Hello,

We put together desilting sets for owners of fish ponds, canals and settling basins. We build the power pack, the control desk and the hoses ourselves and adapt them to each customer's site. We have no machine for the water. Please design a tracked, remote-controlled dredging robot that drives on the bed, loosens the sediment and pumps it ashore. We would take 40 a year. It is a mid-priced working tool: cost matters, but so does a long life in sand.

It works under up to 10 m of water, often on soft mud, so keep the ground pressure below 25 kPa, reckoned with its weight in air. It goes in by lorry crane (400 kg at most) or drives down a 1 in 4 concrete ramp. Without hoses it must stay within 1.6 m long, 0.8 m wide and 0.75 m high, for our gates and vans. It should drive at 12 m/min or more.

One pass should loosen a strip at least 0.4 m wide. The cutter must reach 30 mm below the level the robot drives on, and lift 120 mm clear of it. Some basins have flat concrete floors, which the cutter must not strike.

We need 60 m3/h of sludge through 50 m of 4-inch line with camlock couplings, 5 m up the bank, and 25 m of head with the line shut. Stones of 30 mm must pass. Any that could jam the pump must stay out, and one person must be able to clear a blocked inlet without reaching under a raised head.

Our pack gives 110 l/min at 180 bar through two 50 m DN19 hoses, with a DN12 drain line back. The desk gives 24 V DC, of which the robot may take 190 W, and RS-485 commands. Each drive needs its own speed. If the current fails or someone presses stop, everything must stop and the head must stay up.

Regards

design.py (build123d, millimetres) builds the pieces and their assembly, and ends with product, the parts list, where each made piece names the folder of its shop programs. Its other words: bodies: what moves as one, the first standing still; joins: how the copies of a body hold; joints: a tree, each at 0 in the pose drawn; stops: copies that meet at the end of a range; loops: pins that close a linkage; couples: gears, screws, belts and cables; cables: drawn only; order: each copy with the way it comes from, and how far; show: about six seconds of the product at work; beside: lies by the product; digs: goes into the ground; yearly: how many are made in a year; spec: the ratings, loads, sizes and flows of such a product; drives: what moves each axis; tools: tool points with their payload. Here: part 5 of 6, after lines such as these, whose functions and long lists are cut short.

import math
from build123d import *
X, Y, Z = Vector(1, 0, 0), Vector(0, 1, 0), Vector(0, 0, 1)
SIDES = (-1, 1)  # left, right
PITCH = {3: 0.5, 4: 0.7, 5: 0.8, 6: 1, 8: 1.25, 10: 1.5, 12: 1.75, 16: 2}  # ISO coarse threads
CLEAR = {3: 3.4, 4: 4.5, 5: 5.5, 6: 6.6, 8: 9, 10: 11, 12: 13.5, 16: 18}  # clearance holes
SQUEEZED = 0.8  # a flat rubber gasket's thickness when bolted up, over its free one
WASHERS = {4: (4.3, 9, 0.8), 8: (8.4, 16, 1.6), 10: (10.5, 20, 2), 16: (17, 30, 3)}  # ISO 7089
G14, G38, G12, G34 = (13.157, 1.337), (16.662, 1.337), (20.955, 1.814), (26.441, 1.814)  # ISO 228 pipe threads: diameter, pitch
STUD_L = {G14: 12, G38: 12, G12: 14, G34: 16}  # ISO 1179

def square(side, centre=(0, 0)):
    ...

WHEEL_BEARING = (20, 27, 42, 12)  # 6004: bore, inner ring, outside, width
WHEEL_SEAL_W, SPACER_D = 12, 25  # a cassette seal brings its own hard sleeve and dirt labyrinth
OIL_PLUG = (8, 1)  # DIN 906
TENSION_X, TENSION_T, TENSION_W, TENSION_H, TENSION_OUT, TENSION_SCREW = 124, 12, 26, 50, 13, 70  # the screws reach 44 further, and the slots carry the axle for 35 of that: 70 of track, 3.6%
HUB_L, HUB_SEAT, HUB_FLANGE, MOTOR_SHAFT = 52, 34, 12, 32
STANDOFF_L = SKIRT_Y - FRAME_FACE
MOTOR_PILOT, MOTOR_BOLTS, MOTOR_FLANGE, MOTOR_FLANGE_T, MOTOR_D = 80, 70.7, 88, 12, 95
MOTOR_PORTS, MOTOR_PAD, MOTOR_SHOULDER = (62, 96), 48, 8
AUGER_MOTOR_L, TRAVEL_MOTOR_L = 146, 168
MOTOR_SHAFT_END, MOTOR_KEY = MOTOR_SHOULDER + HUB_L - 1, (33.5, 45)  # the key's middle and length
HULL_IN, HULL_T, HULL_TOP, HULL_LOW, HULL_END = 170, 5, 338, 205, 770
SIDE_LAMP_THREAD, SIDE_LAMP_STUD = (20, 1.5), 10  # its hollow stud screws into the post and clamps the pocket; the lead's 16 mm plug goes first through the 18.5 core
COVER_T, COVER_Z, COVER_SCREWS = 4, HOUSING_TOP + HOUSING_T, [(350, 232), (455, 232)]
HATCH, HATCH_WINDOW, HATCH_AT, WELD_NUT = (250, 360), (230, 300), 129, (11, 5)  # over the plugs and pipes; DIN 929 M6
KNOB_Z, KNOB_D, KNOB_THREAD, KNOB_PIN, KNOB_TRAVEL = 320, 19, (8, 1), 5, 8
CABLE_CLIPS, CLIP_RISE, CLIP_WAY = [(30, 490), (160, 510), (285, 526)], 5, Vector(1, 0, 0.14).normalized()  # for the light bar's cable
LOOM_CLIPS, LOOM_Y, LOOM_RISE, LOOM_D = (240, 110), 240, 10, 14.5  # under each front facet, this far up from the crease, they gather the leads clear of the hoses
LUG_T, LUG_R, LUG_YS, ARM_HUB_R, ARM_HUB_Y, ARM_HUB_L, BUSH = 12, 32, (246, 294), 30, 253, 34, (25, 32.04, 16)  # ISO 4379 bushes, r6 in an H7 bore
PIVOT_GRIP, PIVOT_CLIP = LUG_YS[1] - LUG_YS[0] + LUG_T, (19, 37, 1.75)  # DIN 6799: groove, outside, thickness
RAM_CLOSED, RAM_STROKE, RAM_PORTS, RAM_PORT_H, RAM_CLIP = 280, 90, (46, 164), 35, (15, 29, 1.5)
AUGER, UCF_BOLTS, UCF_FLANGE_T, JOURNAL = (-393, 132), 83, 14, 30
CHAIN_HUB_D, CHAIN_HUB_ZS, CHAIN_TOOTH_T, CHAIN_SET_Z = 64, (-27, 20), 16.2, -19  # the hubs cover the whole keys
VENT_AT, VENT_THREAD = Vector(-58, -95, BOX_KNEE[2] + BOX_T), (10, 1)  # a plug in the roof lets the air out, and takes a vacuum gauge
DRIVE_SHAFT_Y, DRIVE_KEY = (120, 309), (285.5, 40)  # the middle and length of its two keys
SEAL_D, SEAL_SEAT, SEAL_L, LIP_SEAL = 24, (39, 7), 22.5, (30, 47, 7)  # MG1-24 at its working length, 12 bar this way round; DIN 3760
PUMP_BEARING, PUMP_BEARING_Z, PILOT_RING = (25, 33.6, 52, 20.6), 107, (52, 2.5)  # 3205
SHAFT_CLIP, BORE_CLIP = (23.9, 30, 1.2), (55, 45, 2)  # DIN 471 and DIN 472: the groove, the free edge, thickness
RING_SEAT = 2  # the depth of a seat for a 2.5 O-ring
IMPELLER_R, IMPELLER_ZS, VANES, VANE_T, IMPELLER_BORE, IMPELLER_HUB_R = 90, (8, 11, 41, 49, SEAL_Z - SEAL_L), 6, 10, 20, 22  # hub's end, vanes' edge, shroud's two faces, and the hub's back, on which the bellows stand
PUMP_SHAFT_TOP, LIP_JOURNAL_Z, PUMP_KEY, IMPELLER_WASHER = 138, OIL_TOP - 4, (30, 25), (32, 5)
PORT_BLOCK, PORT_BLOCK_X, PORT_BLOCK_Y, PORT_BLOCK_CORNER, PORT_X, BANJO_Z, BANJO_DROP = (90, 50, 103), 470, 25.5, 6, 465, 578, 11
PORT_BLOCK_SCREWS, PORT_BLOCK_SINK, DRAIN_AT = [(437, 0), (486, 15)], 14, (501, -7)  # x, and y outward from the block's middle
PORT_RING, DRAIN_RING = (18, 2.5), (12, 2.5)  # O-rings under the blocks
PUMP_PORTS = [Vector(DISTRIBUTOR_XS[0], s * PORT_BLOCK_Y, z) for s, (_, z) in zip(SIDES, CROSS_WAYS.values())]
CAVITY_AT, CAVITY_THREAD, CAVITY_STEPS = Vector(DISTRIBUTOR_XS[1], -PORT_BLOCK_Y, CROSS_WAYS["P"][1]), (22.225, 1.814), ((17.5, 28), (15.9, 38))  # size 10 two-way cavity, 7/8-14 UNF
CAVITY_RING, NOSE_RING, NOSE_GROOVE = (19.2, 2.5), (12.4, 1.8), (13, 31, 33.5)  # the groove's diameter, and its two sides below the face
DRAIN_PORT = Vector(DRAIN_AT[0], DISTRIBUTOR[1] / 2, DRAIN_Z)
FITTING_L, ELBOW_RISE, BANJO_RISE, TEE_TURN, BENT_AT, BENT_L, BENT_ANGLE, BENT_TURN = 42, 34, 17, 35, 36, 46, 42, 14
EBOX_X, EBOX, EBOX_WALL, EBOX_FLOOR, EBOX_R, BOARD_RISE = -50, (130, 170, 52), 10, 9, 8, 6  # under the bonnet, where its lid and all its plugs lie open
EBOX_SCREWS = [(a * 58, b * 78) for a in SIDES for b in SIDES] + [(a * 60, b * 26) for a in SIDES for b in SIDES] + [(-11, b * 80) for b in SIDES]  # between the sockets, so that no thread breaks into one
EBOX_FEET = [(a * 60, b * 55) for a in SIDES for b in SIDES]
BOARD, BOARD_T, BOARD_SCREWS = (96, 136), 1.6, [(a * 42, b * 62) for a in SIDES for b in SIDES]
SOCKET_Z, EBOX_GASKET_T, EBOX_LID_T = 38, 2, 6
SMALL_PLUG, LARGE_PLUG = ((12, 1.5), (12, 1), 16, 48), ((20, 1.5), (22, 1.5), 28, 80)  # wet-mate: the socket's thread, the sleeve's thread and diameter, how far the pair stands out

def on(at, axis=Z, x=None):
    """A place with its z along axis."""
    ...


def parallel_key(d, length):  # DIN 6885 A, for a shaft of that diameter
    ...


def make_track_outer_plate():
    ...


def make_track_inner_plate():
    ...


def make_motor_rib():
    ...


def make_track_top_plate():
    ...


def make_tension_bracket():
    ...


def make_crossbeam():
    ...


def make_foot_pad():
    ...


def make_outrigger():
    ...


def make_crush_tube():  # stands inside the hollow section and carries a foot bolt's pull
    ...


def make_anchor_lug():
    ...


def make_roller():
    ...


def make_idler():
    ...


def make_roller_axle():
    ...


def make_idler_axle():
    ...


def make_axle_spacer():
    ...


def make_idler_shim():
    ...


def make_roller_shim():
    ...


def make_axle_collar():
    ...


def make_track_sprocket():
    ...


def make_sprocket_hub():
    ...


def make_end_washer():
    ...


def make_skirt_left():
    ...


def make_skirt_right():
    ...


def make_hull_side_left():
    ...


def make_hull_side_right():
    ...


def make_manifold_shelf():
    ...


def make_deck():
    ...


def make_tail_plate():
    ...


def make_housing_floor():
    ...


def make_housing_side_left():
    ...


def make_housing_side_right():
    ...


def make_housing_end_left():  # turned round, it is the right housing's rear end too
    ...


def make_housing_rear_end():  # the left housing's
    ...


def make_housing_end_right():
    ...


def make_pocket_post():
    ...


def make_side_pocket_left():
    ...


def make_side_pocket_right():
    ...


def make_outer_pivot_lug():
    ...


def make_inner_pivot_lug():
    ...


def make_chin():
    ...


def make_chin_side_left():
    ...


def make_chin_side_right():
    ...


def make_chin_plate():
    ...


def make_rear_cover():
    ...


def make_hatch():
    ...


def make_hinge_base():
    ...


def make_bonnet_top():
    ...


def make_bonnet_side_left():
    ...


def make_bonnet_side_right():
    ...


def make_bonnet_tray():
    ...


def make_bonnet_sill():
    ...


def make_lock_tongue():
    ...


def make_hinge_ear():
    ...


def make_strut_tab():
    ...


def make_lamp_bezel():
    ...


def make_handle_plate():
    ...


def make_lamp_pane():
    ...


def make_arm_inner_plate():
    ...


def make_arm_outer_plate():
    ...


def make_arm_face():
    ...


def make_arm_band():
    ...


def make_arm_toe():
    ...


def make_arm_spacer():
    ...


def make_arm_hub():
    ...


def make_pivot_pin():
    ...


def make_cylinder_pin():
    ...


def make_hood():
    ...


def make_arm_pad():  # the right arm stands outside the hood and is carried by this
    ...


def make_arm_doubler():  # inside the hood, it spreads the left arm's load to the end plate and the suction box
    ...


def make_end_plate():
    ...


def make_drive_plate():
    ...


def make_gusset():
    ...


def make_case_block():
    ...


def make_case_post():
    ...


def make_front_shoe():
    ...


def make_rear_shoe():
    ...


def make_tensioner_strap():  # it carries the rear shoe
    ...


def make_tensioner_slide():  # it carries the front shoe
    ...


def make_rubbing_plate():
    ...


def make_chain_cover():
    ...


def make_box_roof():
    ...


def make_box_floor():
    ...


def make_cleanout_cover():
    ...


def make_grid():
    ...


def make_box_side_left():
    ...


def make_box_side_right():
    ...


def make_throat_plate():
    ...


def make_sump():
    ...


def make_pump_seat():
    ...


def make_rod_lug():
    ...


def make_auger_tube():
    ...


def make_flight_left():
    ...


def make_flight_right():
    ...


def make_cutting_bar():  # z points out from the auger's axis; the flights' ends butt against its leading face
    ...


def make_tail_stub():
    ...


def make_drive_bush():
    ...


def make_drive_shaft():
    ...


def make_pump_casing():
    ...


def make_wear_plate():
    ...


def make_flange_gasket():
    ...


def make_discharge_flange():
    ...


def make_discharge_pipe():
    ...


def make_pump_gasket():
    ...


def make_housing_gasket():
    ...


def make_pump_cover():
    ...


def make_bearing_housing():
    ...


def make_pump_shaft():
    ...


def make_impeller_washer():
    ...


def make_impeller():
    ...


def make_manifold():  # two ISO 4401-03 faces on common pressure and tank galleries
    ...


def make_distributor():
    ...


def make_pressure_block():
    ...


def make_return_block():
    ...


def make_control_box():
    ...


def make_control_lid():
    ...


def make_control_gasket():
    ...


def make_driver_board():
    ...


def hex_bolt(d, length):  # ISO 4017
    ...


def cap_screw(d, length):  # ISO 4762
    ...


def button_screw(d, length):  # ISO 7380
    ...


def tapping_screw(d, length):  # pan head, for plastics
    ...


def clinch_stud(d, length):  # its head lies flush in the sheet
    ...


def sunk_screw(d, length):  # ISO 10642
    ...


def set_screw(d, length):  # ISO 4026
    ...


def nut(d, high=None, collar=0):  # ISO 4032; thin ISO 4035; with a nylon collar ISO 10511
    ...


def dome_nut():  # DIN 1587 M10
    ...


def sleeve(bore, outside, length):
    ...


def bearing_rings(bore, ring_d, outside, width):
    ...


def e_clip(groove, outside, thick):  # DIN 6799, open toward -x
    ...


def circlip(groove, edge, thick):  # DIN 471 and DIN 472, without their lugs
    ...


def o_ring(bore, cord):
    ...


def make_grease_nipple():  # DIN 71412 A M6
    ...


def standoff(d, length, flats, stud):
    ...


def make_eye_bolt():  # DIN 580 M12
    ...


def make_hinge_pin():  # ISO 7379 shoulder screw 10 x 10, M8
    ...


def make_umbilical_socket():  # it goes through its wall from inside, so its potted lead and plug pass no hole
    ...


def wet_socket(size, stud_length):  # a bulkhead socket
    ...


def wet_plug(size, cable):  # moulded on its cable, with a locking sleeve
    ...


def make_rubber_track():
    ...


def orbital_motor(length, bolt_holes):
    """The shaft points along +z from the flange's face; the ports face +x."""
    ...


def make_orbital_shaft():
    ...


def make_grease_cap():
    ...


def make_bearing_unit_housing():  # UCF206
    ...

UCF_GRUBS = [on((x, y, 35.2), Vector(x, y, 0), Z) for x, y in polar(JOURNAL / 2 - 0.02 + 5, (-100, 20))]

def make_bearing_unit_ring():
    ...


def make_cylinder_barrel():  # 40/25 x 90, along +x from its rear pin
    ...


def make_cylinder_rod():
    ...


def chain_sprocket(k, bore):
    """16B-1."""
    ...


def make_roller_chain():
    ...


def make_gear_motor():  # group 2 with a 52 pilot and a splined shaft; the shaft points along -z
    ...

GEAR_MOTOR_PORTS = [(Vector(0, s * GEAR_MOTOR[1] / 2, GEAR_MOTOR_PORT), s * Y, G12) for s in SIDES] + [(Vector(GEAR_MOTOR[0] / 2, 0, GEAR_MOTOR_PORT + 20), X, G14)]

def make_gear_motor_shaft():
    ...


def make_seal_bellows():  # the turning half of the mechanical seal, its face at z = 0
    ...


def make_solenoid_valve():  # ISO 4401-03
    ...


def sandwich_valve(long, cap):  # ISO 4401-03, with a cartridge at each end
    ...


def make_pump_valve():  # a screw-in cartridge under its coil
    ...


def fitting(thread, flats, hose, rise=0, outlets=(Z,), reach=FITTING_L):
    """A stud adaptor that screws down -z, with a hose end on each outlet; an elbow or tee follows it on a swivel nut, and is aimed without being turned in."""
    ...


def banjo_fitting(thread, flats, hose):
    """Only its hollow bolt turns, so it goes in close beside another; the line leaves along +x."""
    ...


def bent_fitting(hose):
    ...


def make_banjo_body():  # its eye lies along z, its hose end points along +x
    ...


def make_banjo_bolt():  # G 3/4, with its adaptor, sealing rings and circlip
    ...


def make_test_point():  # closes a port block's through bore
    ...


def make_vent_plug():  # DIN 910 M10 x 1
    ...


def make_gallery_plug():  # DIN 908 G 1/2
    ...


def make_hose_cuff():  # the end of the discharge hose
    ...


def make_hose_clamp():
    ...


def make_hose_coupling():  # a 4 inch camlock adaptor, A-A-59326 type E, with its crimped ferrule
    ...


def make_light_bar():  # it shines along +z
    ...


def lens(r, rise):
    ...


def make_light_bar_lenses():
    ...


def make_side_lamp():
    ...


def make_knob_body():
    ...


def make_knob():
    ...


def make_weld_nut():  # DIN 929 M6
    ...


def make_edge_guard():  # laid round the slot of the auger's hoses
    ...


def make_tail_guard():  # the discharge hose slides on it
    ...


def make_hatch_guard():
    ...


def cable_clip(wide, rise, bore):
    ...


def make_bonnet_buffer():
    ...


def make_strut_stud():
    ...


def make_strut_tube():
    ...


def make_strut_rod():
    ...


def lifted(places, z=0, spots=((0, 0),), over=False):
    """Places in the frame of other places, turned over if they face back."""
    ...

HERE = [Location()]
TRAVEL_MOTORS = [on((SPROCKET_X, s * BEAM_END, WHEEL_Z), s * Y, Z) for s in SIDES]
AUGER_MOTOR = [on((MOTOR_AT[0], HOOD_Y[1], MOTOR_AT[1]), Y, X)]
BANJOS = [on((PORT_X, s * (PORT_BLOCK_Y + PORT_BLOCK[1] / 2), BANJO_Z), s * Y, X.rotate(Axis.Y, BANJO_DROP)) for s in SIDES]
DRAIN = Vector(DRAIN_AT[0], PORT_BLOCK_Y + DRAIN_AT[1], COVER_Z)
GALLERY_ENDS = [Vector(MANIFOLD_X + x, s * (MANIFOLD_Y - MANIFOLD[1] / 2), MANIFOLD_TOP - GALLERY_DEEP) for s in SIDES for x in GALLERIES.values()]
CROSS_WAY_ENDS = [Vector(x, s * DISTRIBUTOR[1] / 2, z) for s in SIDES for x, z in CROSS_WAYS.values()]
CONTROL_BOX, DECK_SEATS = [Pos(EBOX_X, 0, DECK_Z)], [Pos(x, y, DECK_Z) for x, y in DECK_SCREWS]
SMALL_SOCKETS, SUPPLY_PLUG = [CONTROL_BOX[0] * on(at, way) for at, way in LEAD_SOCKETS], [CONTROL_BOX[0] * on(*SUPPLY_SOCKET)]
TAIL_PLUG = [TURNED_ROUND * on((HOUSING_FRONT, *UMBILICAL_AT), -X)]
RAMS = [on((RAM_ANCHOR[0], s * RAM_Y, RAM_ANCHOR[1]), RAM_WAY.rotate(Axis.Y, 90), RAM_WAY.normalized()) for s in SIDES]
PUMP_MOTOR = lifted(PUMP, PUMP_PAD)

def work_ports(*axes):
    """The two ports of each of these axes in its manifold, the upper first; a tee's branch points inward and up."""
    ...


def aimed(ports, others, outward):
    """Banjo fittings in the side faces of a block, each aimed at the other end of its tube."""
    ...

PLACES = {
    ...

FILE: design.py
    "Port ring": [Pos(PORT_X, s * PORT_BLOCK_Y, COVER_Z + RING_SEAT / 2) for s in SIDES],
    "Drain ring": [Pos(DRAIN + Z * RING_SEAT / 2)],
    "Pressure block": [Pos(PORT_BLOCK_X, -PORT_BLOCK_Y, COVER_Z)],
    "Return block": [Pos(PORT_BLOCK_X, PORT_BLOCK_Y, COVER_Z)],
    "Port block screw": [Pos(x, s * (PORT_BLOCK_Y + y), COVER_Z + PORT_BLOCK[2] - PORT_BLOCK_SINK) for s in SIDES for x, y in PORT_BLOCK_SCREWS],
    "Test point": [Pos(PORT_X, s * PORT_BLOCK_Y, COVER_Z + PORT_BLOCK[2]) for s in SIDES],
    "Banjo body": BANJOS,
    "Banjo bolt": BANJOS,
    "Supply fitting": aimed(CROSS_WAY_ENDS, GALLERY_ENDS, 1) + aimed(GALLERY_ENDS, CROSS_WAY_ENDS, -1),
    "Straight fitting": work_ports("left track", "right track"),
    "Motor fitting": [at * on((MOTOR_PAD, 0, -z), X) for at in TRAVEL_MOTORS for z in MOTOR_PORTS],
    "Elbow fitting": [on(at, -X, s * Y) for s, at in zip(SIDES, PUMP_PORTS)],
    "Pump fitting": [PUMP_MOTOR[0] * on(at, way) for at, way, _ in GEAR_MOTOR_PORTS[:2]],
    "Tee fitting": work_ports("lift"),
    "Auger fitting": work_ports("auger"),
    "Bent fitting": [on((AUGER_MOTOR[0] * Pos(MOTOR_PAD, 0, -z)).position, X, Y.rotate(Axis.X, BENT_TURN)) for z in MOTOR_PORTS],
    "Cylinder elbow": lifted(RAMS, RAM_PORT_H, [(RAM_PORTS[0], 0)]),
    "Cylinder fitting": lifted(RAMS, RAM_PORT_H, [(RAM_PORTS[1], 0)]),
    "Drain elbow": [PUMP_MOTOR[0] * on(*GEAR_MOTOR_PORTS[2][:2], Y), on(DRAIN_PORT, Y, -X)],
    "Drain outlet": [on(DRAIN + Z * PORT_BLOCK[2], Z, X)],
    # Electrics
    "Deck screw": DECK_SEATS,
    "Control box": CONTROL_BOX,
    "Control box screw": lifted(CONTROL_BOX, -HULL_T, EBOX_FEET, True),
    "Board standoff": lifted(CONTROL_BOX, EBOX_FLOOR, BOARD_SCREWS),
    "Driver board": lifted(CONTROL_BOX, EBOX_FLOOR + BOARD_RISE),
    "Board screw": lifted(CONTROL_BOX, EBOX_FLOOR + BOARD_RISE + BOARD_T, BOARD_SCREWS),
    "Control gasket": lifted(CONTROL_BOX, EBOX[2]),
    "Control lid": lifted(CONTROL_BOX, EBOX[2] + SQUEEZED * EBOX_GASKET_T),
    "Lid screw": lifted(CONTROL_BOX, EBOX[2] + SQUEEZED * EBOX_GASKET_T + EBOX_LID_T, EBOX_SCREWS),
    "Small socket": SMALL_SOCKETS,
    "Small plug": SMALL_SOCKETS,
    "Supply socket": SUPPLY_PLUG,
    "Supply plug": SUPPLY_PLUG,
    "Umbilical socket": TAIL_PLUG,
    "Socket nut": TAIL_PLUG,
    "Umbilical plug": TAIL_PLUG,
}


def placed(piece, name):
    return [at * piece for at in PLACES[name]]


if __name__ == "__main__":
    assembly = Compound(children=[
        *placed(make_track_outer_plate(), "Track outer plate"),  # Track outer plate
        *placed(make_track_inner_plate(), "Track inner plate"),  # Track inner plate
        *placed(make_track_top_plate(), "Track top plate"),  # Track top plate
        *placed(make_motor_rib(), "Motor rib"),  # Motor rib
        *placed(make_tension_bracket(), "Tension bracket"),  # Tension bracket
        *placed(make_crossbeam(), "Crossbeam"),  # Crossbeam
        *placed(make_foot_pad(), "Foot pad"),  # Foot pad

        *placed(make_crush_tube(), "Crush tube"),  # Crush tube
        *placed(make_outrigger(), "Outrigger"),  # Outrigger
        *placed(make_anchor_lug(), "Anchor lug"),  # Anchor lug
        *placed(make_idler(), "Idler"),  # Idler
        *placed(make_idler_axle(), "Idler axle"),  # Idler axle
        *placed(make_roller(), "Roller"),  # Roller
        *placed(make_roller_axle(), "Roller axle"),  # Roller axle
        *placed(bearing_rings(*WHEEL_BEARING)[0], "Wheel bearing inner ring"),  # Wheel bearing inner ring
        *placed(bearing_rings(*WHEEL_BEARING)[1], "Wheel bearing outer ring"),  # Wheel bearing outer ring
        *placed(sleeve(SPACER_D, WHEEL_BEARING[2], WHEEL_SEAL_W), "Wheel seal"),  # Wheel seal
        *placed(make_axle_spacer(), "Axle spacer"),  # Axle spacer
        *placed(make_idler_shim(), "Idler shim"),  # Idler shim
        *placed(make_roller_shim(), "Roller shim"),  # Roller shim
        *placed(make_axle_collar(), "Axle collar"),  # Axle collar
        *placed(nut(16, 8), "Axle nut"),  # Axle nut
        *placed(hex_bolt(10, 25), "Roller bolt"),  # Roller bolt
        *placed(hex_bolt(10, TENSION_SCREW), "Tension screw"),  # Tension screw
        *placed(nut(10, 5), "Tension nut"),  # Tension nut
        *placed(orbital_motor(TRAVEL_MOTOR_L, 10), "Travel motor"),  # Travel motor
        *placed(make_orbital_shaft(), "Travel motor shaft"),  # Travel motor shaft
        *placed(hex_bolt(10, 20), "Travel motor bolt"),  # Travel motor bolt
        *placed(make_sprocket_hub(), "Sprocket hub"),  # Sprocket hub
        *placed(make_track_sprocket(), "Track sprocket"),  # Track sprocket
        *placed(hex_bolt(10, 25), "Sprocket bolt"),  # Sprocket bolt
        *placed(make_end_washer(), "End washer"),  # End washer
        *placed(hex_bolt(8, 20), "Hub screw"),  # Hub screw
        *placed(make_rubber_track(), "Rubber track"),  # Rubber track
        *placed(standoff(8, STANDOFF_L, 17, 8), "Skirt standoff"),  # Skirt standoff
        *placed(make_skirt_left(), "Skirt left"),  # Skirt left
        *placed(make_skirt_right(), "Skirt right"),  # Skirt right
        *placed(sleeve(*WASHERS[8]), "Skirt washer"),  # Skirt washer
        *placed(button_screw(8, 20), "Skirt screw"),  # Skirt screw
        Location() * make_hull_side_left(),  # Hull side left-1
        Location() * make_hull_side_right(),  # Hull side right-1
        Location() * make_deck(),  # Deck-1
        Location() * make_tail_plate(),  # Tail plate-1
        Location() * make_housing_side_left(),  # Housing side left-1
        Location() * make_housing_side_right(),  # Housing side right-1
        Location() * make_side_pocket_left(),  # Side pocket left-1
        Location() * make_side_pocket_right(),  # Side pocket right-1
        Location() * make_chin(),  # Chin-1
        Location() * make_chin_side_left(),  # Chin side left-1
        Location() * make_chin_side_right(),  # Chin side right-1
        Location() * make_chin_plate(),  # Chin plate-1
        Location() * make_rear_cover(),  # Rear cover-1
        *placed(make_housing_floor(), "Housing floor"),  # Housing floor
        *placed(make_housing_end_left(), "Housing end left"),  # Housing end left
        Location() * make_housing_end_right(),  # Housing end right-1
        *placed(make_housing_rear_end(), "Housing rear end"),  # Housing rear end
        *placed(make_manifold_shelf(), "Manifold shelf"),  # Manifold shelf
        *placed(make_pocket_post(), "Pocket post"),  # Pocket post
        *placed(make_inner_pivot_lug(), "Inner pivot lug"),  # Inner pivot lug
        *placed(make_outer_pivot_lug(), "Outer pivot lug"),  # Outer pivot lug
        *placed(sleeve(*WASHERS[16]), "Foot washer"),  # Foot washer
        *placed(hex_bolt(16, 90), "Foot bolt"),  # Foot bolt
        *placed(nut(16, collar=4.8), "Foot nut"),  # Foot nut
        *placed(hex_bolt(16, 25), "Pad bolt"),  # Pad bolt
        *placed(make_eye_bolt(), "Towing eye"),  # Towing eye
        *placed(nut(12), "Towing eye nut"),  # Towing eye nut
        *placed(button_screw(5, 25), "Pocket screw"),  # Pocket screw
        *placed(make_side_lamp(), "Side lamp"),  # Side lamp
        *placed(lens(16, 5), "Side lamp lens"),  # Side lamp lens
        *placed(make_bonnet_buffer(), "Bonnet buffer"),  # Bonnet buffer
        *placed(nut(6, collar=1.8), "Buffer nut"),  # Buffer nut
        *placed(make_knob_body(), "Lock body"),  # Lock body
        *placed(make_knob(), "Lock knob"),  # Lock knob
        *placed(nut(8, 4), "Lock nut"),  # Lock nut
        *placed(make_hatch(), "Hatch"),  # Hatch
        *placed(make_hatch_guard(), "Hatch guard"),  # Hatch guard
        *placed(button_screw(6, 16), "Cover screw"),  # Cover screw
        *placed(make_weld_nut(), "Weld nut"),  # Weld nut
        *placed(make_edge_guard(), "Edge guard"),  # Edge guard
        *placed(cable_clip(20, LOOM_RISE, LOOM_D), "Loom clip"),  # Loom clip
        Location() * make_tail_guard(),  # Tail guard-1
        *placed(make_hinge_base(), "Hinge base"),  # Hinge base
        *placed(hex_bolt(8, 14), "Hinge base screw"),  # Hinge base screw
        Location() * make_bonnet_top(),  # Bonnet top-1
        Location() * make_bonnet_side_left(),  # Bonnet side left-1
        Location() * make_bonnet_side_right(),  # Bonnet side right-1
        Location() * make_bonnet_tray(),  # Bonnet tray-1
        Location() * make_bonnet_sill(),  # Bonnet sill-1
        Location() * make_lock_tongue(),  # Lock tongue-1
        *placed(make_hinge_ear(), "Hinge ear"),  # Hinge ear
        *placed(make_hinge_pin(), "Hinge pin"),  # Hinge pin
        *placed(make_strut_tab(), "Strut tab"),  # Strut tab
        *placed(make_strut_stud(), "Strut tube stud"),  # Strut tube stud
        *placed(make_strut_tube(), "Strut tube"),  # Strut tube
        *placed(make_strut_rod(), "Strut rod"),  # Strut rod
        *placed(make_strut_stud(), "Strut rod stud"),  # Strut rod stud
        *placed(nut(6, collar=1.8), "Strut nut"),  # Strut nut
        *placed(cable_clip(11, CLIP_RISE, 5.4), "Cable clip"),  # Cable clip
        *placed(make_lamp_bezel(), "Lamp bezel"),  # Lamp bezel
        *placed(make_lamp_pane(), "Lamp pane"),  # Lamp pane
        *placed(make_light_bar(), "Light bar"),  # Light bar
        *placed(make_light_bar_lenses(), "Light bar lenses"),  # Light bar lenses
        *placed(sunk_screw(4, 20), "Bezel screw"),  # Bezel screw
        *placed(sleeve(*WASHERS[4]), "Bezel washer"),  # Bezel washer
        *placed(nut(4, collar=1.8), "Bezel nut"),  # Bezel nut
        *placed(make_handle_plate(), "Handle plate"),  # Handle plate
        *placed(sunk_screw(4, 12), "Handle screw"),  # Handle screw
        *placed(nut(4, collar=1.8), "Handle nut"),  # Handle nut
        *placed(make_arm_inner_plate(), "Arm inner plate"),  # Arm inner plate
        *placed(make_arm_outer_plate(), "Arm outer plate"),  # Arm outer plate
        *placed(make_arm_face(), "Arm face"),  # Arm face
        *placed(make_arm_band(), "Arm band"),  # Arm band
        *placed(make_arm_toe(), "Arm toe"),  # Arm toe
        *placed(make_arm_spacer(), "Arm spacer"),  # Arm spacer
        *placed(make_arm_hub(), "Arm hub"),  # Arm hub
        *placed(make_grease_nipple(), "Grease nipple"),  # Grease nipple
        *placed(sleeve(*BUSH), "Pivot bush"),  # Pivot bush
        *placed(make_pivot_pin(), "Pivot pin"),  # Pivot pin
        *placed(e_clip(*PIVOT_CLIP), "Pivot clip"),  # Pivot clip
        *placed(set_screw(6, 16), "Pivot grub screw"),  # Pivot grub screw
        *placed(set_screw(4, 8), "Cylinder grub screw"),  # Cylinder grub screw
        *placed(make_cylinder_barrel(), "Cylinder barrel"),  # Cylinder barrel
        *placed(make_cylinder_rod(), "Cylinder rod"),  # Cylinder rod
        *placed(make_cylinder_pin(), "Cylinder pin"),  # Cylinder pin
        *placed(e_clip(*RAM_CLIP), "Cylinder clip"),  # Cylinder clip
        *placed(make_rod_lug(), "Rod lug"),  # Rod lug
        Location() * make_hood(),  # Hood-1
        Location() * make_arm_pad(),  # Arm pad-1
        Location() * make_arm_doubler(),  # Arm doubler-1
        Location() * make_box_roof(),  # Box roof-1
        Location() * make_box_floor(),  # Box floor-1
        Location() * make_box_side_left(),  # Box side left-1
        Location() * make_box_side_right(),  # Box side right-1
        Location() * make_throat_plate(),  # Throat plate-1
        Location() * make_grid(),  # Grid-1
        *placed(make_cleanout_cover(), "Cleanout cover"),  # Cleanout cover
        *placed(make_vent_plug(), "Vent plug"),  # Vent plug
        Location() * make_sump(),  # Sump-1
        Location() * make_pump_seat(),  # Pump seat-1
        Location() * make_chain_cover(),  # Chain cover-1
        *placed(make_end_plate(), "End plate"),  # End plate
        *placed(make_drive_plate(), "Drive plate"),  # Drive plate
        *placed(make_gusset(), "Gusset"),  # Gusset
        *placed(make_case_block(), "Case block"),  # Case block
        *placed(make_case_post(), "Case post"),  # Case post
        *placed(hex_bolt(8, 12), "Case bolt"),  # Case bolt
        *placed(make_auger_tube(), "Auger tube"),  # Auger tube
        *placed(make_flight_left(), "Flight left"),  # Flight left
        *placed(make_flight_right(), "Flight right"),  # Flight right
        *placed(make_cutting_bar(), "Cutting bar"),  # Cutting bar
        *placed(make_tail_stub(), "Tail stub"),  # Tail stub
        *placed(make_drive_bush(), "Drive bush"),  # Drive bush
        *placed(make_drive_shaft(), "Drive shaft"),  # Drive shaft
        *placed(parallel_key(JOURNAL, DRIVE_KEY[1]), "Drive key"),  # Drive key
        *placed(hex_bolt(10, 90), "Cross bolt"),  # Cross bolt
        *placed(nut(10, collar=3), "Cross bolt nut"),  # Cross bolt nut
        *placed(make_bearing_unit_housing(), "Bearing unit housing"),  # Bearing unit housing
        *placed(make_bearing_unit_ring(), "Bearing unit ring"),  # Bearing unit ring
        *placed(make_grease_cap(), "Grease cap"),  # Grease cap
        *placed(set_screw(6, 5), "Bearing grub screw"),  # Bearing grub screw
        *placed(hex_bolt(10, 30), "End bearing bolt"),  # End bearing bolt
        *placed(sleeve(*WASHERS[10]), "End bearing washer"),  # End bearing washer
        *placed(dome_nut(), "Dome nut"),  # Dome nut
        *placed(hex_bolt(10, 25), "Drive bearing bolt"),  # Drive bearing bolt
        *placed(orbital_motor(AUGER_MOTOR_L, CLEAR[10]), "Auger motor"),  # Auger motor
        *placed(make_orbital_shaft(), "Auger motor shaft"),  # Auger motor shaft
        *placed(sleeve(*WASHERS[10]), "Auger motor washer"),  # Auger motor washer
        *placed(hex_bolt(10, 25), "Auger motor bolt"),  # Auger motor bolt
        *placed(chain_sprocket(0, MOTOR_SHAFT), "Motor sprocket"),  # Motor sprocket
        *placed(chain_sprocket(1, JOURNAL), "Auger sprocket"),  # Auger sprocket
        *placed(set_screw(6, 12), "Sprocket set screw"),  # Sprocket set screw
        *placed(make_roller_chain(), "Roller chain"),  # Roller chain
        *placed(make_rubbing_plate(), "Rubbing plate"),  # Rubbing plate
        *placed(clinch_stud(6, 20), "Tensioner stud"),  # Tensioner stud
        *placed(nut(6), "Tensioner nut"),  # Tensioner nut
        *placed(make_front_shoe(), "Front shoe"),  # Front shoe
        *placed(make_rear_shoe(), "Rear shoe"),  # Rear shoe
        *placed(make_tensioner_strap(), "Tensioner strap"),  # Tensioner strap
        *placed(make_tensioner_slide(), "Tensioner slide"),  # Tensioner slide
        *placed(tapping_screw(4.2, 16), "Shoe screw"),  # Shoe screw
        *placed(button_screw(6, 8), "Slide screw"),  # Slide screw
        *placed(make_wear_plate(), "Wear plate"),  # Wear plate
        *placed(make_pump_casing(), "Pump casing"),  # Pump casing
        *placed(hex_bolt(8, 25), "Pump foot bolt"),  # Pump foot bolt
        *placed(make_pump_gasket(), "Pump gasket"),  # Pump gasket
        *placed(make_pump_cover(), "Pump cover"),  # Pump cover
        *placed(hex_bolt(8, 20), "Pump cover bolt"),  # Pump cover bolt
        *placed(make_housing_gasket(), "Housing gasket"),  # Housing gasket
        *placed(make_bearing_housing(), "Bearing housing"),  # Bearing housing
        *placed(o_ring(*PILOT_RING), "Pilot ring"),  # Pilot ring
        *placed(cap_screw(8, 20), "Bearing housing screw"),  # Bearing housing screw
        *placed(bearing_rings(*PUMP_BEARING)[0], "Pump bearing inner ring"),  # Pump bearing inner ring
        *placed(bearing_rings(*PUMP_BEARING)[1], "Pump bearing outer ring"),  # Pump bearing outer ring
        *placed(make_pump_shaft(), "Pump shaft"),  # Pump shaft
        *placed(circlip(*SHAFT_CLIP), "Shaft circlip"),  # Shaft circlip
        *placed(circlip(*BORE_CLIP), "Bore circlip"),  # Bore circlip
        *placed(sleeve(*LIP_SEAL), "Lip seal"),  # Lip seal
        *placed(set_screw(OIL_PLUG[0], 8), "Oil plug"),  # Oil plug
        *placed(sleeve(SEAL_D + 2, *SEAL_SEAT), "Seal seat"),  # Seal seat
        *placed(make_seal_bellows(), "Seal bellows"),  # Seal bellows
        *placed(parallel_key(IMPELLER_BORE, PUMP_KEY[1]), "Impeller key"),  # Impeller key
        *placed(make_impeller(), "Impeller"),  # Impeller
        *placed(make_impeller_washer(), "Impeller washer"),  # Impeller washer
        *placed(hex_bolt(8, 20), "Impeller bolt"),  # Impeller bolt
        *placed(make_gear_motor(), "Pump motor"),  # Pump motor
        *placed(make_gear_motor_shaft(), "Pump motor shaft"),  # Pump motor shaft
        *placed(cap_screw(8, 90), "Pump motor screw"),  # Pump motor screw
        *placed(make_flange_gasket(), "Flange gasket"),  # Flange gasket
        *placed(make_discharge_flange(), "Discharge flange"),  # Discharge flange
        *placed(hex_bolt(10, 25), "Flange bolt"),  # Flange bolt
        *placed(make_discharge_pipe(), "Discharge pipe"),  # Discharge pipe
        *placed(make_hose_cuff(), "Hose cuff"),  # Hose cuff
        *placed(make_hose_clamp(), "Hose clamp"),  # Hose clamp
        *placed(make_hose_coupling(), "Hose coupling"),  # Hose coupling
        *placed(make_manifold(), "Manifold"),  # Manifold
        *placed(sleeve(*WASHERS[8]), "Manifold washer"),  # Manifold washer
        *placed(hex_bolt(8, 20), "Manifold bolt"),  # Manifold bolt
        *placed(make_gallery_plug(), "Gallery plug"),  # Gallery plug
        *placed(sandwich_valve(96, 28), "Relief valve"),  # Relief valve
        *placed(sandwich_valve(110, 18), "Holding valve"),  # Holding valve
        *placed(make_solenoid_valve(), "Solenoid valve"),  # Solenoid valve
        *placed(make_solenoid_valve(), "Motor valve"),  # Motor valve
        *placed(cap_screw(5, 130), "Valve screw"),  # Valve screw
        *placed(cap_screw(5, 90), "Motor valve screw"),  # Motor valve screw
        Location() * make_distributor(),  # Distributor-1
        *placed(button_screw(8, 16), "Distributor screw"),  # Distributor screw
        *placed(make_pump_valve(), "Pump valve"),  # Pump valve
        *placed(o_ring(*CAVITY_RING), "Cavity ring"),  # Cavity ring
        *placed(o_ring(*NOSE_RING), "Nose ring"),  # Nose ring
        *placed(o_ring(*PORT_RING), "Port ring"),  # Port ring
        *placed(o_ring(*DRAIN_RING), "Drain ring"),  # Drain ring
        *placed(make_pressure_block(), "Pressure block"),  # Pressure block
        *placed(make_return_block(), "Return block"),  # Return block
        *placed(cap_screw(8, 100), "Port block screw"),  # Port block screw
        *placed(make_test_point(), "Test point"),  # Test point
        *placed(make_banjo_body(), "Banjo body"),  # Banjo body
        *placed(make_banjo_bolt(), "Banjo bolt"),  # Banjo bolt
        *placed(banjo_fitting(G12, 28, 15), "Supply fitting"),  # Supply fitting
        *placed(fitting(G38, 22, 10), "Straight fitting"),  # Straight fitting
        *placed(fitting(G12, 27, 10), "Motor fitting"),  # Motor fitting
        *placed(bent_fitting(20), "Elbow fitting"),  # Elbow fitting
        *placed(fitting(G12, 27, 20), "Pump fitting"),  # Pump fitting
        *placed(fitting(G38, 22, 12, ELBOW_RISE, (Z, X)), "Tee fitting"),  # Tee fitting
        *placed(fitting(G38, 22, 18), "Auger fitting"),  # Auger fitting
        *placed(bent_fitting(18), "Bent fitting"),  # Bent fitting
        *placed(banjo_fitting(G14, 20, 12), "Cylinder elbow"),  # Cylinder elbow
        *placed(fitting(G14, 19, 12), "Cylinder fitting"),  # Cylinder fitting
        *placed(banjo_fitting(G14, 20, 14), "Drain elbow"),  # Drain elbow
        *placed(banjo_fitting(G38, 22, 20), "Drain outlet"),  # Drain outlet
        *placed(button_screw(6, 16), "Deck screw"),  # Deck screw
        *placed(make_control_box(), "Control box"),  # Control box
        *placed(sunk_screw(5, 12), "Control box screw"),  # Control box screw
        *placed(standoff(3, BOARD_RISE, 5.5, 4), "Board standoff"),  # Board standoff
        *placed(make_driver_board(), "Driver board"),  # Driver board
        *placed(cap_screw(3, 6), "Board screw"),  # Board screw
        *placed(make_control_gasket(), "Control gasket"),  # Control gasket
        *placed(make_control_lid(), "Control lid"),  # Control lid
        *placed(cap_screw(4, 16), "Lid screw"),  # Lid screw
        *placed(wet_socket(SMALL_PLUG, 9), "Small socket"),  # Small socket
        *placed(wet_plug(SMALL_PLUG, 5), "Small plug"),  # Small plug
        *placed(wet_socket(LARGE_PLUG, 9), "Supply socket"),  # Supply socket
        *placed(wet_plug(LARGE_PLUG, 11), "Supply plug"),  # Supply plug
        *placed(make_umbilical_socket(), "Umbilical socket"),  # Umbilical socket
        *placed(nut(22, 6), "Socket nut"),  # Socket nut
        *placed(wet_plug(LARGE_PLUG, 11), "Umbilical plug"),  # Umbilical plug
    ])


# ======== The product
def each(*names, only=None):
    """The copies of these pieces; only: their numbers."""
    return [f"{name}-{k}" for name in names for k in only or range(1, len(PLACES.get(name, HERE)) + 1)]


def xyz(*v):
    return [round(c, 4) for c in Vector(*v)]


def made(material, finish, *names):
    return {name: {"folder": name.lower().replace(" ", "_"), "material": material, "finish": finish} for name in names}


def standard(size, *names, **more):
    """Screws, nuts and washers stand in water: they are all stainless A2, the black ones too."""
    stainless = size.startswith(("ISO", "DIN", "TAPPING", "STUD"))
    return {name: {"bought": size, **({"material": STAINLESS, "finish": "stainless steel"} if stainless else {}), **more} for name in names}


def thread(male, size, start, end):
    d, pitch = size if isinstance(size, tuple) else (size, PITCH[size])
    return {"male": male, "d": d, "pitch": pitch, "from": xyz(start), "to": xyz(end)}


def stud(size, length):
    return thread(True, size, (0, 0, 0), (0, 0, -length))


def pipe_stud(size):
    return stud(size, STUD_L[size])


def socket_threads(size, stud_length):
    return stud(size[0], stud_length), thread(True, size[1], (0, 0, 6), (0, 0, 18))


def unit(name, finish, grams, *threads, material="steel"):
    return {"bought": name, "material": material, "finish": finish, "grams": grams, **({"threads": list(threads)} if threads else {})}


STEEL, GREY, TEAL, BLACK, YELLOW, ZINC, BRIGHT = "mild steel S235", "#d3d5c8 paint", "#0aa8a5 paint", "black paint", "#e0a010 paint", "zinc steel", "bright steel"
MOTOR_BLUE, STAINLESS, BLACK_A2 = "#1c2030 paint", "stainless steel 304", "blackened A2 steel"
TRAVEL_MOTOR = "orbital hydraulic motor BMR 315, 315 cm3, 400 N m at 100 bar, keyed shaft 32, flange tapped M10"
AUGER_DRIVE = "orbital hydraulic motor BMR 200, 200 cm3, 300 N m at 110 bar, keyed shaft 32"
PUMP_DRIVE = "hydraulic gear motor group 2, 19 cm3, 34 N m at 125 bar, 2500 rpm, splined shaft DIN 5482 B17 x 14, with an anti-cavitation check"
PUMP_BEARING_NAME = "double-row angular contact ball bearing 3205, open, clearance C3, 25 x 52 x 20.6"
RAM = "hydraulic cylinder 40/25 x 90, eye ends for 20 mm pins, 180 bar"
GAS_SPRING = "stainless gas spring 8/18, stroke 150, length 385, 300 N, ball sockets"
UCF = "square flanged ball bearing UCF206 with a stainless insert and triple-lip seals"
PLUNGER, FACE_SEAL = "stainless spring index plunger M8x1, round-nosed pin 5, travel 8", "mechanical seal MG1-24, silicon carbide faces, NBR bellows"
BAR_LAMP, SIDE_LIGHT, BANJO = "LED light bar 24 V 30 W, IP68", "LED lamp 24 V 3 W, IP68, hollow M20 x 1.5 stud", "banjo swivel G 3/4 with hose end DN19"
MOTOR_THREADS = [thread(False, G12, (MOTOR_PAD, 0, -z), (MOTOR_PAD - STUD_L[G12] - 1, 0, -z)) for z in MOTOR_PORTS]

PIECES = {
    **made(STEEL, BLACK, "Track outer plate", "Track top plate", "Motor rib", "Tension bracket", "Crossbeam", "Foot pad", "Outrigger", "Crush tube", "Anchor lug", "Axle collar", "End washer", "Pocket post", "Hinge base",
           "Auger tube", "Tail stub", "Drive bush", "Pressure block", "Return block", "Manifold", "Distributor"),
    **made("structural steel S355", BLACK, "Track inner plate", "Flight left", "Flight right", "Cutting bar"),
    **made("cast iron", BLACK, "Idler"),
    **made("steel C45", BLACK, "Roller", "Sprocket hub"),
    **made("alloy steel 42CrMo4", BLACK, "Track sprocket"),
    **made("alloy steel 42CrMo4", ZINC, "Drive shaft"),
    **made("steel C45", "black zinc flake", "Idler axle", "Roller axle"),
    **made("structural steel S355", GREY, "Drive plate"),
    **made(STEEL, GREY, "Hull side left", "Hull side right", "Manifold shelf", "Deck", "Tail plate", "Discharge pipe", "Discharge flange", "Housing floor", "Housing side left", "Housing side right", "Housing end left", "Housing end right",
           "Housing rear end", "Inner pivot lug", "Outer pivot lug", "Chin", "Chin side left", "Chin side right", "Chin plate", "Arm inner plate", "Arm outer plate", "Arm face", "Arm band", "Arm toe", "Arm spacer", "Arm hub", "Hood", "Arm pad",
           "Arm doubler", "End plate", "Gusset", "Case block", "Case post", "Chain cover", "Box roof", "Box floor", "Box side left", "Box side right", "Grid", "Cleanout cover", "Throat plate", "Sump", "Pump seat", "Rod lug"),
    **made(STEEL, TEAL, "Skirt left", "Skirt right", "Rear cover", "Hatch", "Bonnet top", "Bonnet side left", "Bonnet side right", "Bonnet tray", "Bonnet sill", "Lock tongue", "Hinge ear", "Strut tab"),
    **made(STAINLESS, "polished stainless steel", "Lamp bezel", "Handle plate"),
    **made(STAINLESS, "stainless steel", "Impeller washer", "Axle spacer", "Idler shim", "Roller shim", "Cylinder pin", "Rubbing plate", "Tensioner strap", "Tensioner slide"),
    **made("stainless steel 420", "stainless steel", "Pump shaft"),  # hardened to 48 HRC for the spline and the lip seal
    **made(STAINLESS, BLACK_A2, "Pivot pin"),
    **made("acrylic", "clear", "Lamp pane"),
    **made("PA12", "black plastic", "Side pocket left", "Side pocket right", "Front shoe", "Rear shoe"),
    **made("rubber NBR", "black rubber", "Flange gasket", "Pump gasket", "Housing gasket", "Control gasket"),
    **made("alloy steel 42CrMo4", YELLOW, "Pump casing", "Impeller"),  # cast, and hardened to 50 HRC against the sand
    **made(STEEL, YELLOW, "Bearing housing"),
    **made("wear steel 450 HB", YELLOW, "Pump cover"),
    **made("wear steel 450 HB", BLACK, "Wear plate"),
    **made("aluminium 6061-T6", "anodised aluminium", "Control box", "Control lid"),
    **made("FR4", "green", "Driver board"),
    **standard("BEARING 6004", "Wheel bearing inner ring", "Wheel bearing outer ring"),
    **standard("ORING 18x2.5", "Port ring", material="rubber NBR"),
    **standard("ORING 12x2.5", "Drain ring", material="rubber NBR"),
    **standard("ORING 52x2.5", "Pilot ring", material="rubber NBR"),
    **standard("ORING 19.2x2.5", "Cavity ring", material="rubber NBR"),
    **standard("ORING 12.4x1.8", "Nose ring", material="rubber NBR"),
    **standard("ISO4017 M8x12", "Case bolt"),
    **standard("ISO4017 M8x14", "Hinge base screw"),
    **standard("ISO4017 M8x20", "Hub screw", "Pump cover bolt", "Impeller bolt", "Manifold bolt"),
    **standard("ISO4017 M8x25", "Pump foot bolt"),
    **standard("ISO4017 M10x25", "Sprocket bolt", "Drive bearing bolt", "Auger motor bolt", "Flange bolt"),
    **standard("ISO4017 M10x25", "Roller bolt", finish=BLACK_A2),
    **standard("ISO4017 M10x30", "End bearing bolt"),
    **standard("ISO4017 M10x20", "Travel motor bolt"),
    **standard("ISO4017 M10x70", "Tension screw", finish=BLACK_A2),
    **standard("ISO4017 M16x25", "Pad bolt"),
    **standard("ISO4017 M16x90", "Foot bolt"),
    **standard("ISO4762 M3x6", "Board screw"),
    **standard("ISO4762 M4x16", "Lid screw"),
    **standard("ISO4762 M8x20", "Bearing housing screw"),
    **standard("ISO4762 M8x90", "Pump motor screw"),
    **standard("ISO4762 M8x100", "Port block screw"),
    **standard("ISO7380 M5x25", "Pocket screw", finish=BLACK_A2),
    **standard("ISO7380 M6x8", "Slide screw"),
    **standard("ISO7380 M6x16", "Cover screw", "Deck screw"),
    **standard("ISO7380 M8x16", "Distributor screw"),
    **standard("ISO7380 M8x20", "Skirt screw"),
    **standard("ISO10642 M4x12", "Handle screw"),
    **standard("ISO10642 M4x20", "Bezel screw"),
    **standard("ISO10642 M5x12", "Control box screw"),
    **standard("ISO4026 M4x8", "Cylinder grub screw"),
    **standard("ISO4026 M6x5", "Bearing grub screw"),
    **standard("ISO4026 M6x12", "Sprocket set screw"),
    **standard("ISO4026 M6x16", "Pivot grub screw"),
    **standard("TAPPING 4.2x16", "Shoe screw"),
    **standard("STUD M6x20", "Tensioner stud"),
    **standard("ISO7040 M6", "Strut nut", "Buffer nut"),
    **standard("ISO4032 M6", "Tensioner nut"),
    **standard("ISO4032 M12", "Towing eye nut"),
    **standard("ISO4035 M10", "Tension nut", finish=BLACK_A2),
    **standard("ISO4035 M16", "Axle nut", finish=BLACK_A2),
    **standard("ISO10511 M4", "Bezel nut", "Handle nut"),
    **standard("ISO7040 M10", "Cross bolt nut"),
    **standard("ISO7040 M16", "Foot nut"),
    **standard("DIN1587 M10", "Dome nut", finish="chrome"),
    **standard("ISO7089 M4", "Bezel washer"),
    **standard("ISO7089 M8", "Skirt washer", "Manifold washer"),
    **standard("ISO7089 M10", "End bearing washer", "Auger motor washer"),
    **standard("ISO7089 M16", "Foot washer"),
    "Cross bolt": unit("hexagon bolt ISO4014 M10 x 90, stainless A4-80", "stainless steel", 66, thread(True, 10, (0, 0, -64), (0, 0, -90)), material="stainless steel 316"),
    # At 180 bar the ports push a valve off its face with 1.6 kN a bolt; each is drawn up to 5.5 kN, of the 8.5 that it bears
    "Valve screw": unit("tie bolt for a stack of NG6 valves, socket head, M5, 130 long, stainless A4-80", "stainless steel", 21, thread(True, 5, (0, 0, -108), (0, 0, -130)), material="stainless steel 316"),
    "Motor valve screw": unit("tie bolt for a stack of NG6 valves, socket head, M5, 90 long, stainless A4-80", "stainless steel", 15, thread(True, 5, (0, 0, -68), (0, 0, -90)), material="stainless steel 316"),
    "Weld nut": unit("hexagon weld nut DIN929 M6, steel", BLACK, 3, thread(False, 6, (0, 0, 0), (0, 0, WELD_NUT[1]))),
    "Lock nut": unit("thin hexagon nut ISO8675 M8 x 1, stainless A2", "stainless steel", 3, thread(False, KNOB_THREAD, (0, 0, 0), (0, 0, 4)), material=STAINLESS),
    "Edge guard": unit("edge guard strip for 5 mm plate, EPDM", "black rubber", 25, material="rubber EPDM"),
    "Tail guard": unit("heavy edge guard strip for 5 mm plate, EPDM", "black rubber", 50, material="rubber EPDM"),
    "Hatch guard": unit("edge guard strip for 4 mm plate, EPDM", "black rubber", 30, material="rubber EPDM"),
    "Loom clip": unit("bonded clip for a 14 mm bundle of cables, nylon", "black plastic", 4, material="PA6"),
    "Cable clip": unit("bonded clip for a 5 mm cable, nylon", "black plastic", 2, material="PA6"),
    "Wheel seal": unit("rotary shaft seal 25 x 42 x 12, cassette type for mud, with its own hardened sleeve and a labyrinth, 2 bar, nbr", "black rubber", 35, material="rubber"),
    "Oil plug": unit("taper screw plug DIN906 M8x1, stainless A2", "stainless steel", 2, stud(OIL_PLUG, 8), material=STAINLESS),
    "Vent plug": unit("hexagon screw plug DIN910 M10x1, brass", "brass", 11, stud(VENT_THREAD, 8), material="brass"),
    "Grease nipple": unit("grease nipple M6, DIN 71412 A, straight, stainless A2", "stainless steel", 3, stud(6, 5.5), material=STAINLESS),
    "Rubber track": unit("rubber track 150 x 60 x 32, steel cores and cords", "black rubber", 15000, material="rubber"),
    "Travel motor": unit(TRAVEL_MOTOR, MOTOR_BLUE, 7800, *MOTOR_THREADS, *[thread(False, 10, (x, y, 0), (x, y, -MOTOR_FLANGE_T)) for x, y in square(MOTOR_BOLTS)]),
    "Travel motor shaft": unit(TRAVEL_MOTOR, BRIGHT, 1000, thread(False, 8, (0, 0, MOTOR_SHAFT_END), (0, 0, MOTOR_SHAFT_END - 20))),
    "Auger motor": unit(AUGER_DRIVE, MOTOR_BLUE, 7000, *MOTOR_THREADS),
    "Auger motor shaft": unit(AUGER_DRIVE, BRIGHT, 1000),
    "Pump motor": unit(PUMP_DRIVE, BLACK, 3600, *[thread(False, size, at, at - (STUD_L[size] + 1) * way) for at, way, size in GEAR_MOTOR_PORTS]),
    "Pump motor shaft": unit(PUMP_DRIVE, BRIGHT, 150),
    "Pump bearing inner ring": unit(PUMP_BEARING_NAME, BRIGHT, 60),
    "Pump bearing outer ring": unit(PUMP_BEARING_NAME, BRIGHT, 120),
    "Shaft circlip": unit("shaft circlip DIN 471 25 x 1.2", "blackened steel", 1.9, material="spring steel"),
    "Bore circlip": unit("bore circlip DIN 472 52 x 2", "blackened steel", 8, material="spring steel"),
    "Lip seal": unit("double-lip radial shaft seal DIN 3760 AS, 30 x 47 x 7, NBR", "black rubber", 14, material="rubber"),
    "Cylinder barrel": unit(RAM, BLACK, 2034, *[thread(False, G14, (x, 0, RAM_PORT_H), (x, 0, RAM_PORT_H - STUD_L[G14] - 1)) for x in RAM_PORTS]),
    "Cylinder rod": unit(RAM, "chrome", 1279),
    "Strut tube stud": unit(GAS_SPRING, "stainless steel", 9.2, stud(6, 12.5), material=STAINLESS),
    "Strut tube": unit(GAS_SPRING, "stainless steel", 126, material=STAINLESS),
    "Strut rod": unit(GAS_SPRING, "chrome", 88, material=STAINLESS),
    "Strut rod stud": unit(GAS_SPRING, "stainless steel", 9.2, stud(6, 12.5), material=STAINLESS),
    "Bearing unit housing": unit(UCF, "#3a3a34 paint", 960, material="cast iron"),
    "Bearing unit ring": unit(UCF, BRIGHT, 140, *[thread(False, 6, at.position, (at * Pos(0, 0, -5)).position) for at in UCF_GRUBS], material="stainless steel 420"),
    "Grease cap": unit("dust cap for a grease nipple, NBR", "#e0c010 plastic", 0.4, material="rubber NBR"),
    "Motor sprocket": unit("sprocket 16B-1, 13 teeth, hub on both sides, bore 32, keyway 10, zinc-plated", ZINC, 1450, thread(False, 6, (0, MOTOR_SHAFT / 2, CHAIN_SET_Z), (0, CHAIN_HUB_D / 2, CHAIN_SET_Z))),
    "Auger sprocket": unit("sprocket 16B-1, 14 teeth, hub on both sides, bore 30, two keyways 8, zinc-plated", ZINC, 1650, thread(False, 6, (0, JOURNAL / 2, CHAIN_SET_Z), (0, CHAIN_HUB_D / 2, CHAIN_SET_Z))),
    "Roller chain": unit("sealed roller chain 16B-1 (25.4 x 17.02), O-ring, zinc-nickel plated, 60 kN, 30 pitches", ZINC, 2150),
    "Drive key": unit("parallel key DIN6885 A 8 x 7 x 40, steel C45", BRIGHT, 17),
    "Impeller key": unit("parallel key DIN6885 A 6 x 6 x 25, steel C45", BRIGHT, 7),
    "Pivot bush": unit("plain bronze bush ISO 4379, 25 x 32 x 16, with grease grooves", "bronze", 44, material="phosphor bronze"),
    "Pivot clip": unit("E-clip DIN6799 19, stainless", "stainless steel", 8, material="stainless spring steel 301"),
    "Cylinder clip": unit("E-clip DIN6799 15, stainless", "stainless steel", 4, material="stainless spring steel 301"),
    "Hinge pin": unit("shoulder screw ISO7379 10 x 10, M8, stainless A2", "stainless steel", 20, thread(True, 8, (0, 0, -10), (0, 0, -23)), material=STAINLESS),
    "Skirt standoff": unit("male-female hexagon standoff M8 x 28 + 8, 17 across flats, stainless A2", BLACK_A2, 52, stud(8, 8), thread(False, 8, (0, 0, STANDOFF_L), (0, 0, STANDOFF_L - 16)), material=STAINLESS),
    "Board standoff": unit("male-female hexagon standoff M3 x 6 + 4, 5.5 across flats, brass", "brass", 1.3, stud(3, 4), thread(False, 3, (0, 0, BOARD_RISE), (0, 0, 1)), material="brass"),
    "Towing eye": unit("eye bolt DIN580 M12, 340 kg, steel C15E, zinc-plated", ZINC, 170, stud(12, 20.5)),
    "Bonnet buffer": unit("rubber buffer 20 x 10, M6 stud", "black rubber", 10, stud(6, 12), material="rubber"),
    "Lock body": unit(PLUNGER, BLACK_A2, 6, stud(KNOB_THREAD, 10), material=STAINLESS),
    "Lock knob": unit(PLUNGER, "black plastic", 8),
    "Light bar": unit(BAR_LAMP, BLACK, 560, material="aluminium"),
    "Light bar lenses": unit(BAR_LAMP, "#6a7076 plastic", 40, material="PC"),

    "Side lamp": unit(SIDE_LIGHT, BLACK, 45, stud(SIDE_LAMP_THREAD, SIDE_LAMP_STUD), material="aluminium"),
    "Side lamp lens": unit(SIDE_LIGHT, "clear", 5, material="PC"),
    "Seal seat": unit(FACE_SEAL, "dark grey plastic", 15, material="silicon carbide in a rubber cup"),
    "Seal bellows": unit(FACE_SEAL, "black rubber", 45, material="rubber NBR"),
    "Hose cuff": unit("cuff of the 4 inch slurry hose, bore 102", "black rubber", 200, material="rubber"),
    "Hose clamp": unit("bolt hose clamp 113 to 121, stainless", "stainless steel", 110, material=STAINLESS),
    "Hose coupling": unit("camlock adaptor 4 inch, type E, aluminium, with a crimped ferrule", "aluminium", 1700, material="aluminium"),
    "Solenoid valve": unit("4/3 proportional solenoid valve NG6, pressure-compensated, A and B to tank at centre, 8 l/min, 24 V 30 W, IP68 coils", BLACK, 1950),
    "Motor valve": unit("4/3 proportional solenoid valve NG6, pressure-compensated, A and B to tank at centre, 40 l/min, 24 V 30 W, IP68 coils", BLACK, 1950),
    "Relief valve": unit("sandwich relief valve NG6, A and B to tank, 40 l/min, set to 130 bar", ZINC, 1400),
    "Holding valve": unit("sandwich dual counterbalance valve NG6, leak-free, set to 175 bar", ZINC, 1600),
    "Pump valve": unit("proportional flow cartridge size 10, two-way, normally closed, pressure-compensated, 57 l/min, 24 V 30 W, IP68 coil", BLACK, 520, thread(True, CAVITY_THREAD, (0, 0, -4), (0, 0, -12))),
    "Test point": unit("screw-in gauge test point M22 x 1.5 with a sealing ring and a hexagon cap, 400 bar", "stainless steel", 130, thread(True, (22, 1.5), (0, 0, 0), (0, 0, -11)), material=STAINLESS),
    "Gallery plug": unit("screw plug DIN908 G 1/2 with a sealing ring, stainless A2", "stainless steel", 45, pipe_stud(G12), material=STAINLESS),
    "Banjo body": unit(BANJO, "polished stainless steel", 780),
    "Banjo bolt": unit(BANJO, "#d8d0a8 paint", 480, pipe_stud(G34)),
    "Supply fitting": unit("banjo coupling G 1/2 for 15 mm steel tube, 315 bar", ZINC, 230, pipe_stud(G12)),
    "Straight fitting": unit("straight stud coupling G 3/8 for 10 mm steel tube", ZINC, 90, pipe_stud(G38)),
    "Motor fitting": unit("straight stud coupling G 1/2 for 10 mm steel tube", ZINC, 120, pipe_stud(G12)),
    "Elbow fitting": unit("adaptor G 1/2 with a 45 degree swivel-nut hose end DN12", ZINC, 210, pipe_stud(G12)),
    "Pump fitting": unit("straight adaptor G 1/2 with hose end DN12", ZINC, 140, pipe_stud(G12)),
    "Tee fitting": unit("adaptor G 3/8 with a swivel-nut run tee and two hose ends DN6", ZINC, 210, pipe_stud(G38)),
    "Auger fitting": unit("straight adaptor G 3/8 with hose end DN10", ZINC, 100, pipe_stud(G38)),
    "Bent fitting": unit("adaptor G 1/2 with a 45 degree swivel-nut hose end DN10", ZINC, 200, pipe_stud(G12)),
    "Cylinder elbow": unit("banjo G 1/4 with hose end DN6", ZINC, 110, pipe_stud(G14)),
    "Cylinder fitting": unit("straight adaptor G 1/4 with hose end DN6", ZINC, 60, pipe_stud(G14)),
    "Drain elbow": unit("banjo G 1/4 with hose end DN8", ZINC, 110, pipe_stud(G14)),
    "Drain outlet": unit("banjo G 3/8 with hose end DN12", ZINC, 170, pipe_stud(G38)),
    "Small socket": unit("wet-mate bulkhead socket, 3 poles, 5 A, keyed, M12 x 1.5, IP68", "nickel", 25, *socket_threads(SMALL_PLUG, 9), material="brass"),
    "Small plug": unit("wet-mate plug, 3 poles, 5 A, keyed, with a locking sleeve, IP68", "black plastic", 12, thread(False, SMALL_PLUG[1], (0, 0, 8), (0, 0, 18)), material="acetal (POM)"),
    "Supply socket": unit("wet-mate bulkhead socket, 4 poles, 20 A, keyed, M20 x 1.5, IP68", "nickel", 70, *socket_threads(LARGE_PLUG, 9), material="brass"),
    "Umbilical socket": unit("wet-mate bulkhead socket for rear mounting, 4 poles, 20 A, keyed, M22 x 1.5, with a potted lead of 2.5 mm2, IP68", "nickel", 110, thread(True, LARGE_PLUG[1], (0, 0, -2), (0, 0, 18)), material="brass"),
    "Socket nut": unit("lock nut M22 x 1.5, brass, nickel-plated", "nickel", 10, thread(False, LARGE_PLUG[1], (0, 0, 0), (0, 0, 6)), material="brass"),
    **dict.fromkeys(("Umbilical plug", "Supply plug"), unit("wet-mate plug, 4 poles, 20 A, keyed, with a locking sleeve, IP68", "black plastic", 60, thread(False, LARGE_PLUG[1], (0, 0, 8), (0, 0, 18)), material="acetal (POM)")),
}


def put(copies, way, travel=400, *then):
    """A step; then: further straight moves on the way out."""
    step = {"put": copies if isinstance(copies, list) else [copies]}
    return {**step, "path": [xyz(Vector(way).normalized() * travel), *map(xyz, then)]} if then else {**step, "from": xyz(Vector(way).normalized()), "travel": travel}


def fit(*names, only=None, travel=120, then=()):
    """Steps for pieces that come in along their own axis, one for each direction."""
    steps = []
    for name in names:
        ways = {}
        for k in only or range(1, len(PLACES[name]) + 1):
            ways.setdefault(tuple(xyz(PLACES[name][k - 1].z_axis.direction)), []).append(f"{name}-{k}")
        steps += [put(copies, way, travel, *then) for way, copies in ways.items()]
    return steps


def sideways(name, centre, travel, reach, *then, only=None):
    """Steps for screws or nuts in a ring that have no room behind them: each comes in from outside the ring."""
    steps = []
    for k in only or range(1, len(PLACES[name]) + 1):
        axis = PLACES[name][k - 1].z_axis
        out = axis.position - centre
        steps.append(put(f"{name}-{k}", axis.direction, travel, (out - axis.direction * out.dot(axis.direction)).normalized() * reach, *then))
    return steps


def at_y(spot, y=0):
    return Vector(spot[0], y, spot[1])


def first(copy):
    return {"put": [copy]}


def group(name, *steps):
    return {"group": name, "steps": [s for step in steps for s in (step if isinstance(step, list) else [step])]}


def joined(how, copy, *others):
    return [[copy, other, how] for other in others]


WHEEL_NAMES = each("Idler", "Roller")
AXLE_NAMES = each("Idler axle", "Roller axle")
HANDS = ((1, -1, "left"), (2, 1, "right"))  # a copy's number, its side, and that side's name
BEARING_PAIR = ("Wheel bearing inner ring", "Wheel bearing outer ring")
HOUSING_ENDS = {"left": ["Housing end left-1", "Housing rear end-1"], "right": ["Housing end right-1", "Housing end left-2"]}  # front and rear


def two(k):
    """The numbers of the two copies that belong to the k-th of something."""
    return (2 * k - 1, 2 * k)


def several(k, n):
    return range(n * (k - 1) + 1, n * k + 1)


ARM = ("Arm inner plate", "Arm outer plate", "Arm face", "Arm band", "Arm toe", "Arm spacer", "Arm hub")
CLEANOUT_FIXINGS, DECK_NUTS = range(11, 15), range(15, 19)  # the last of the cover screws and weld nuts
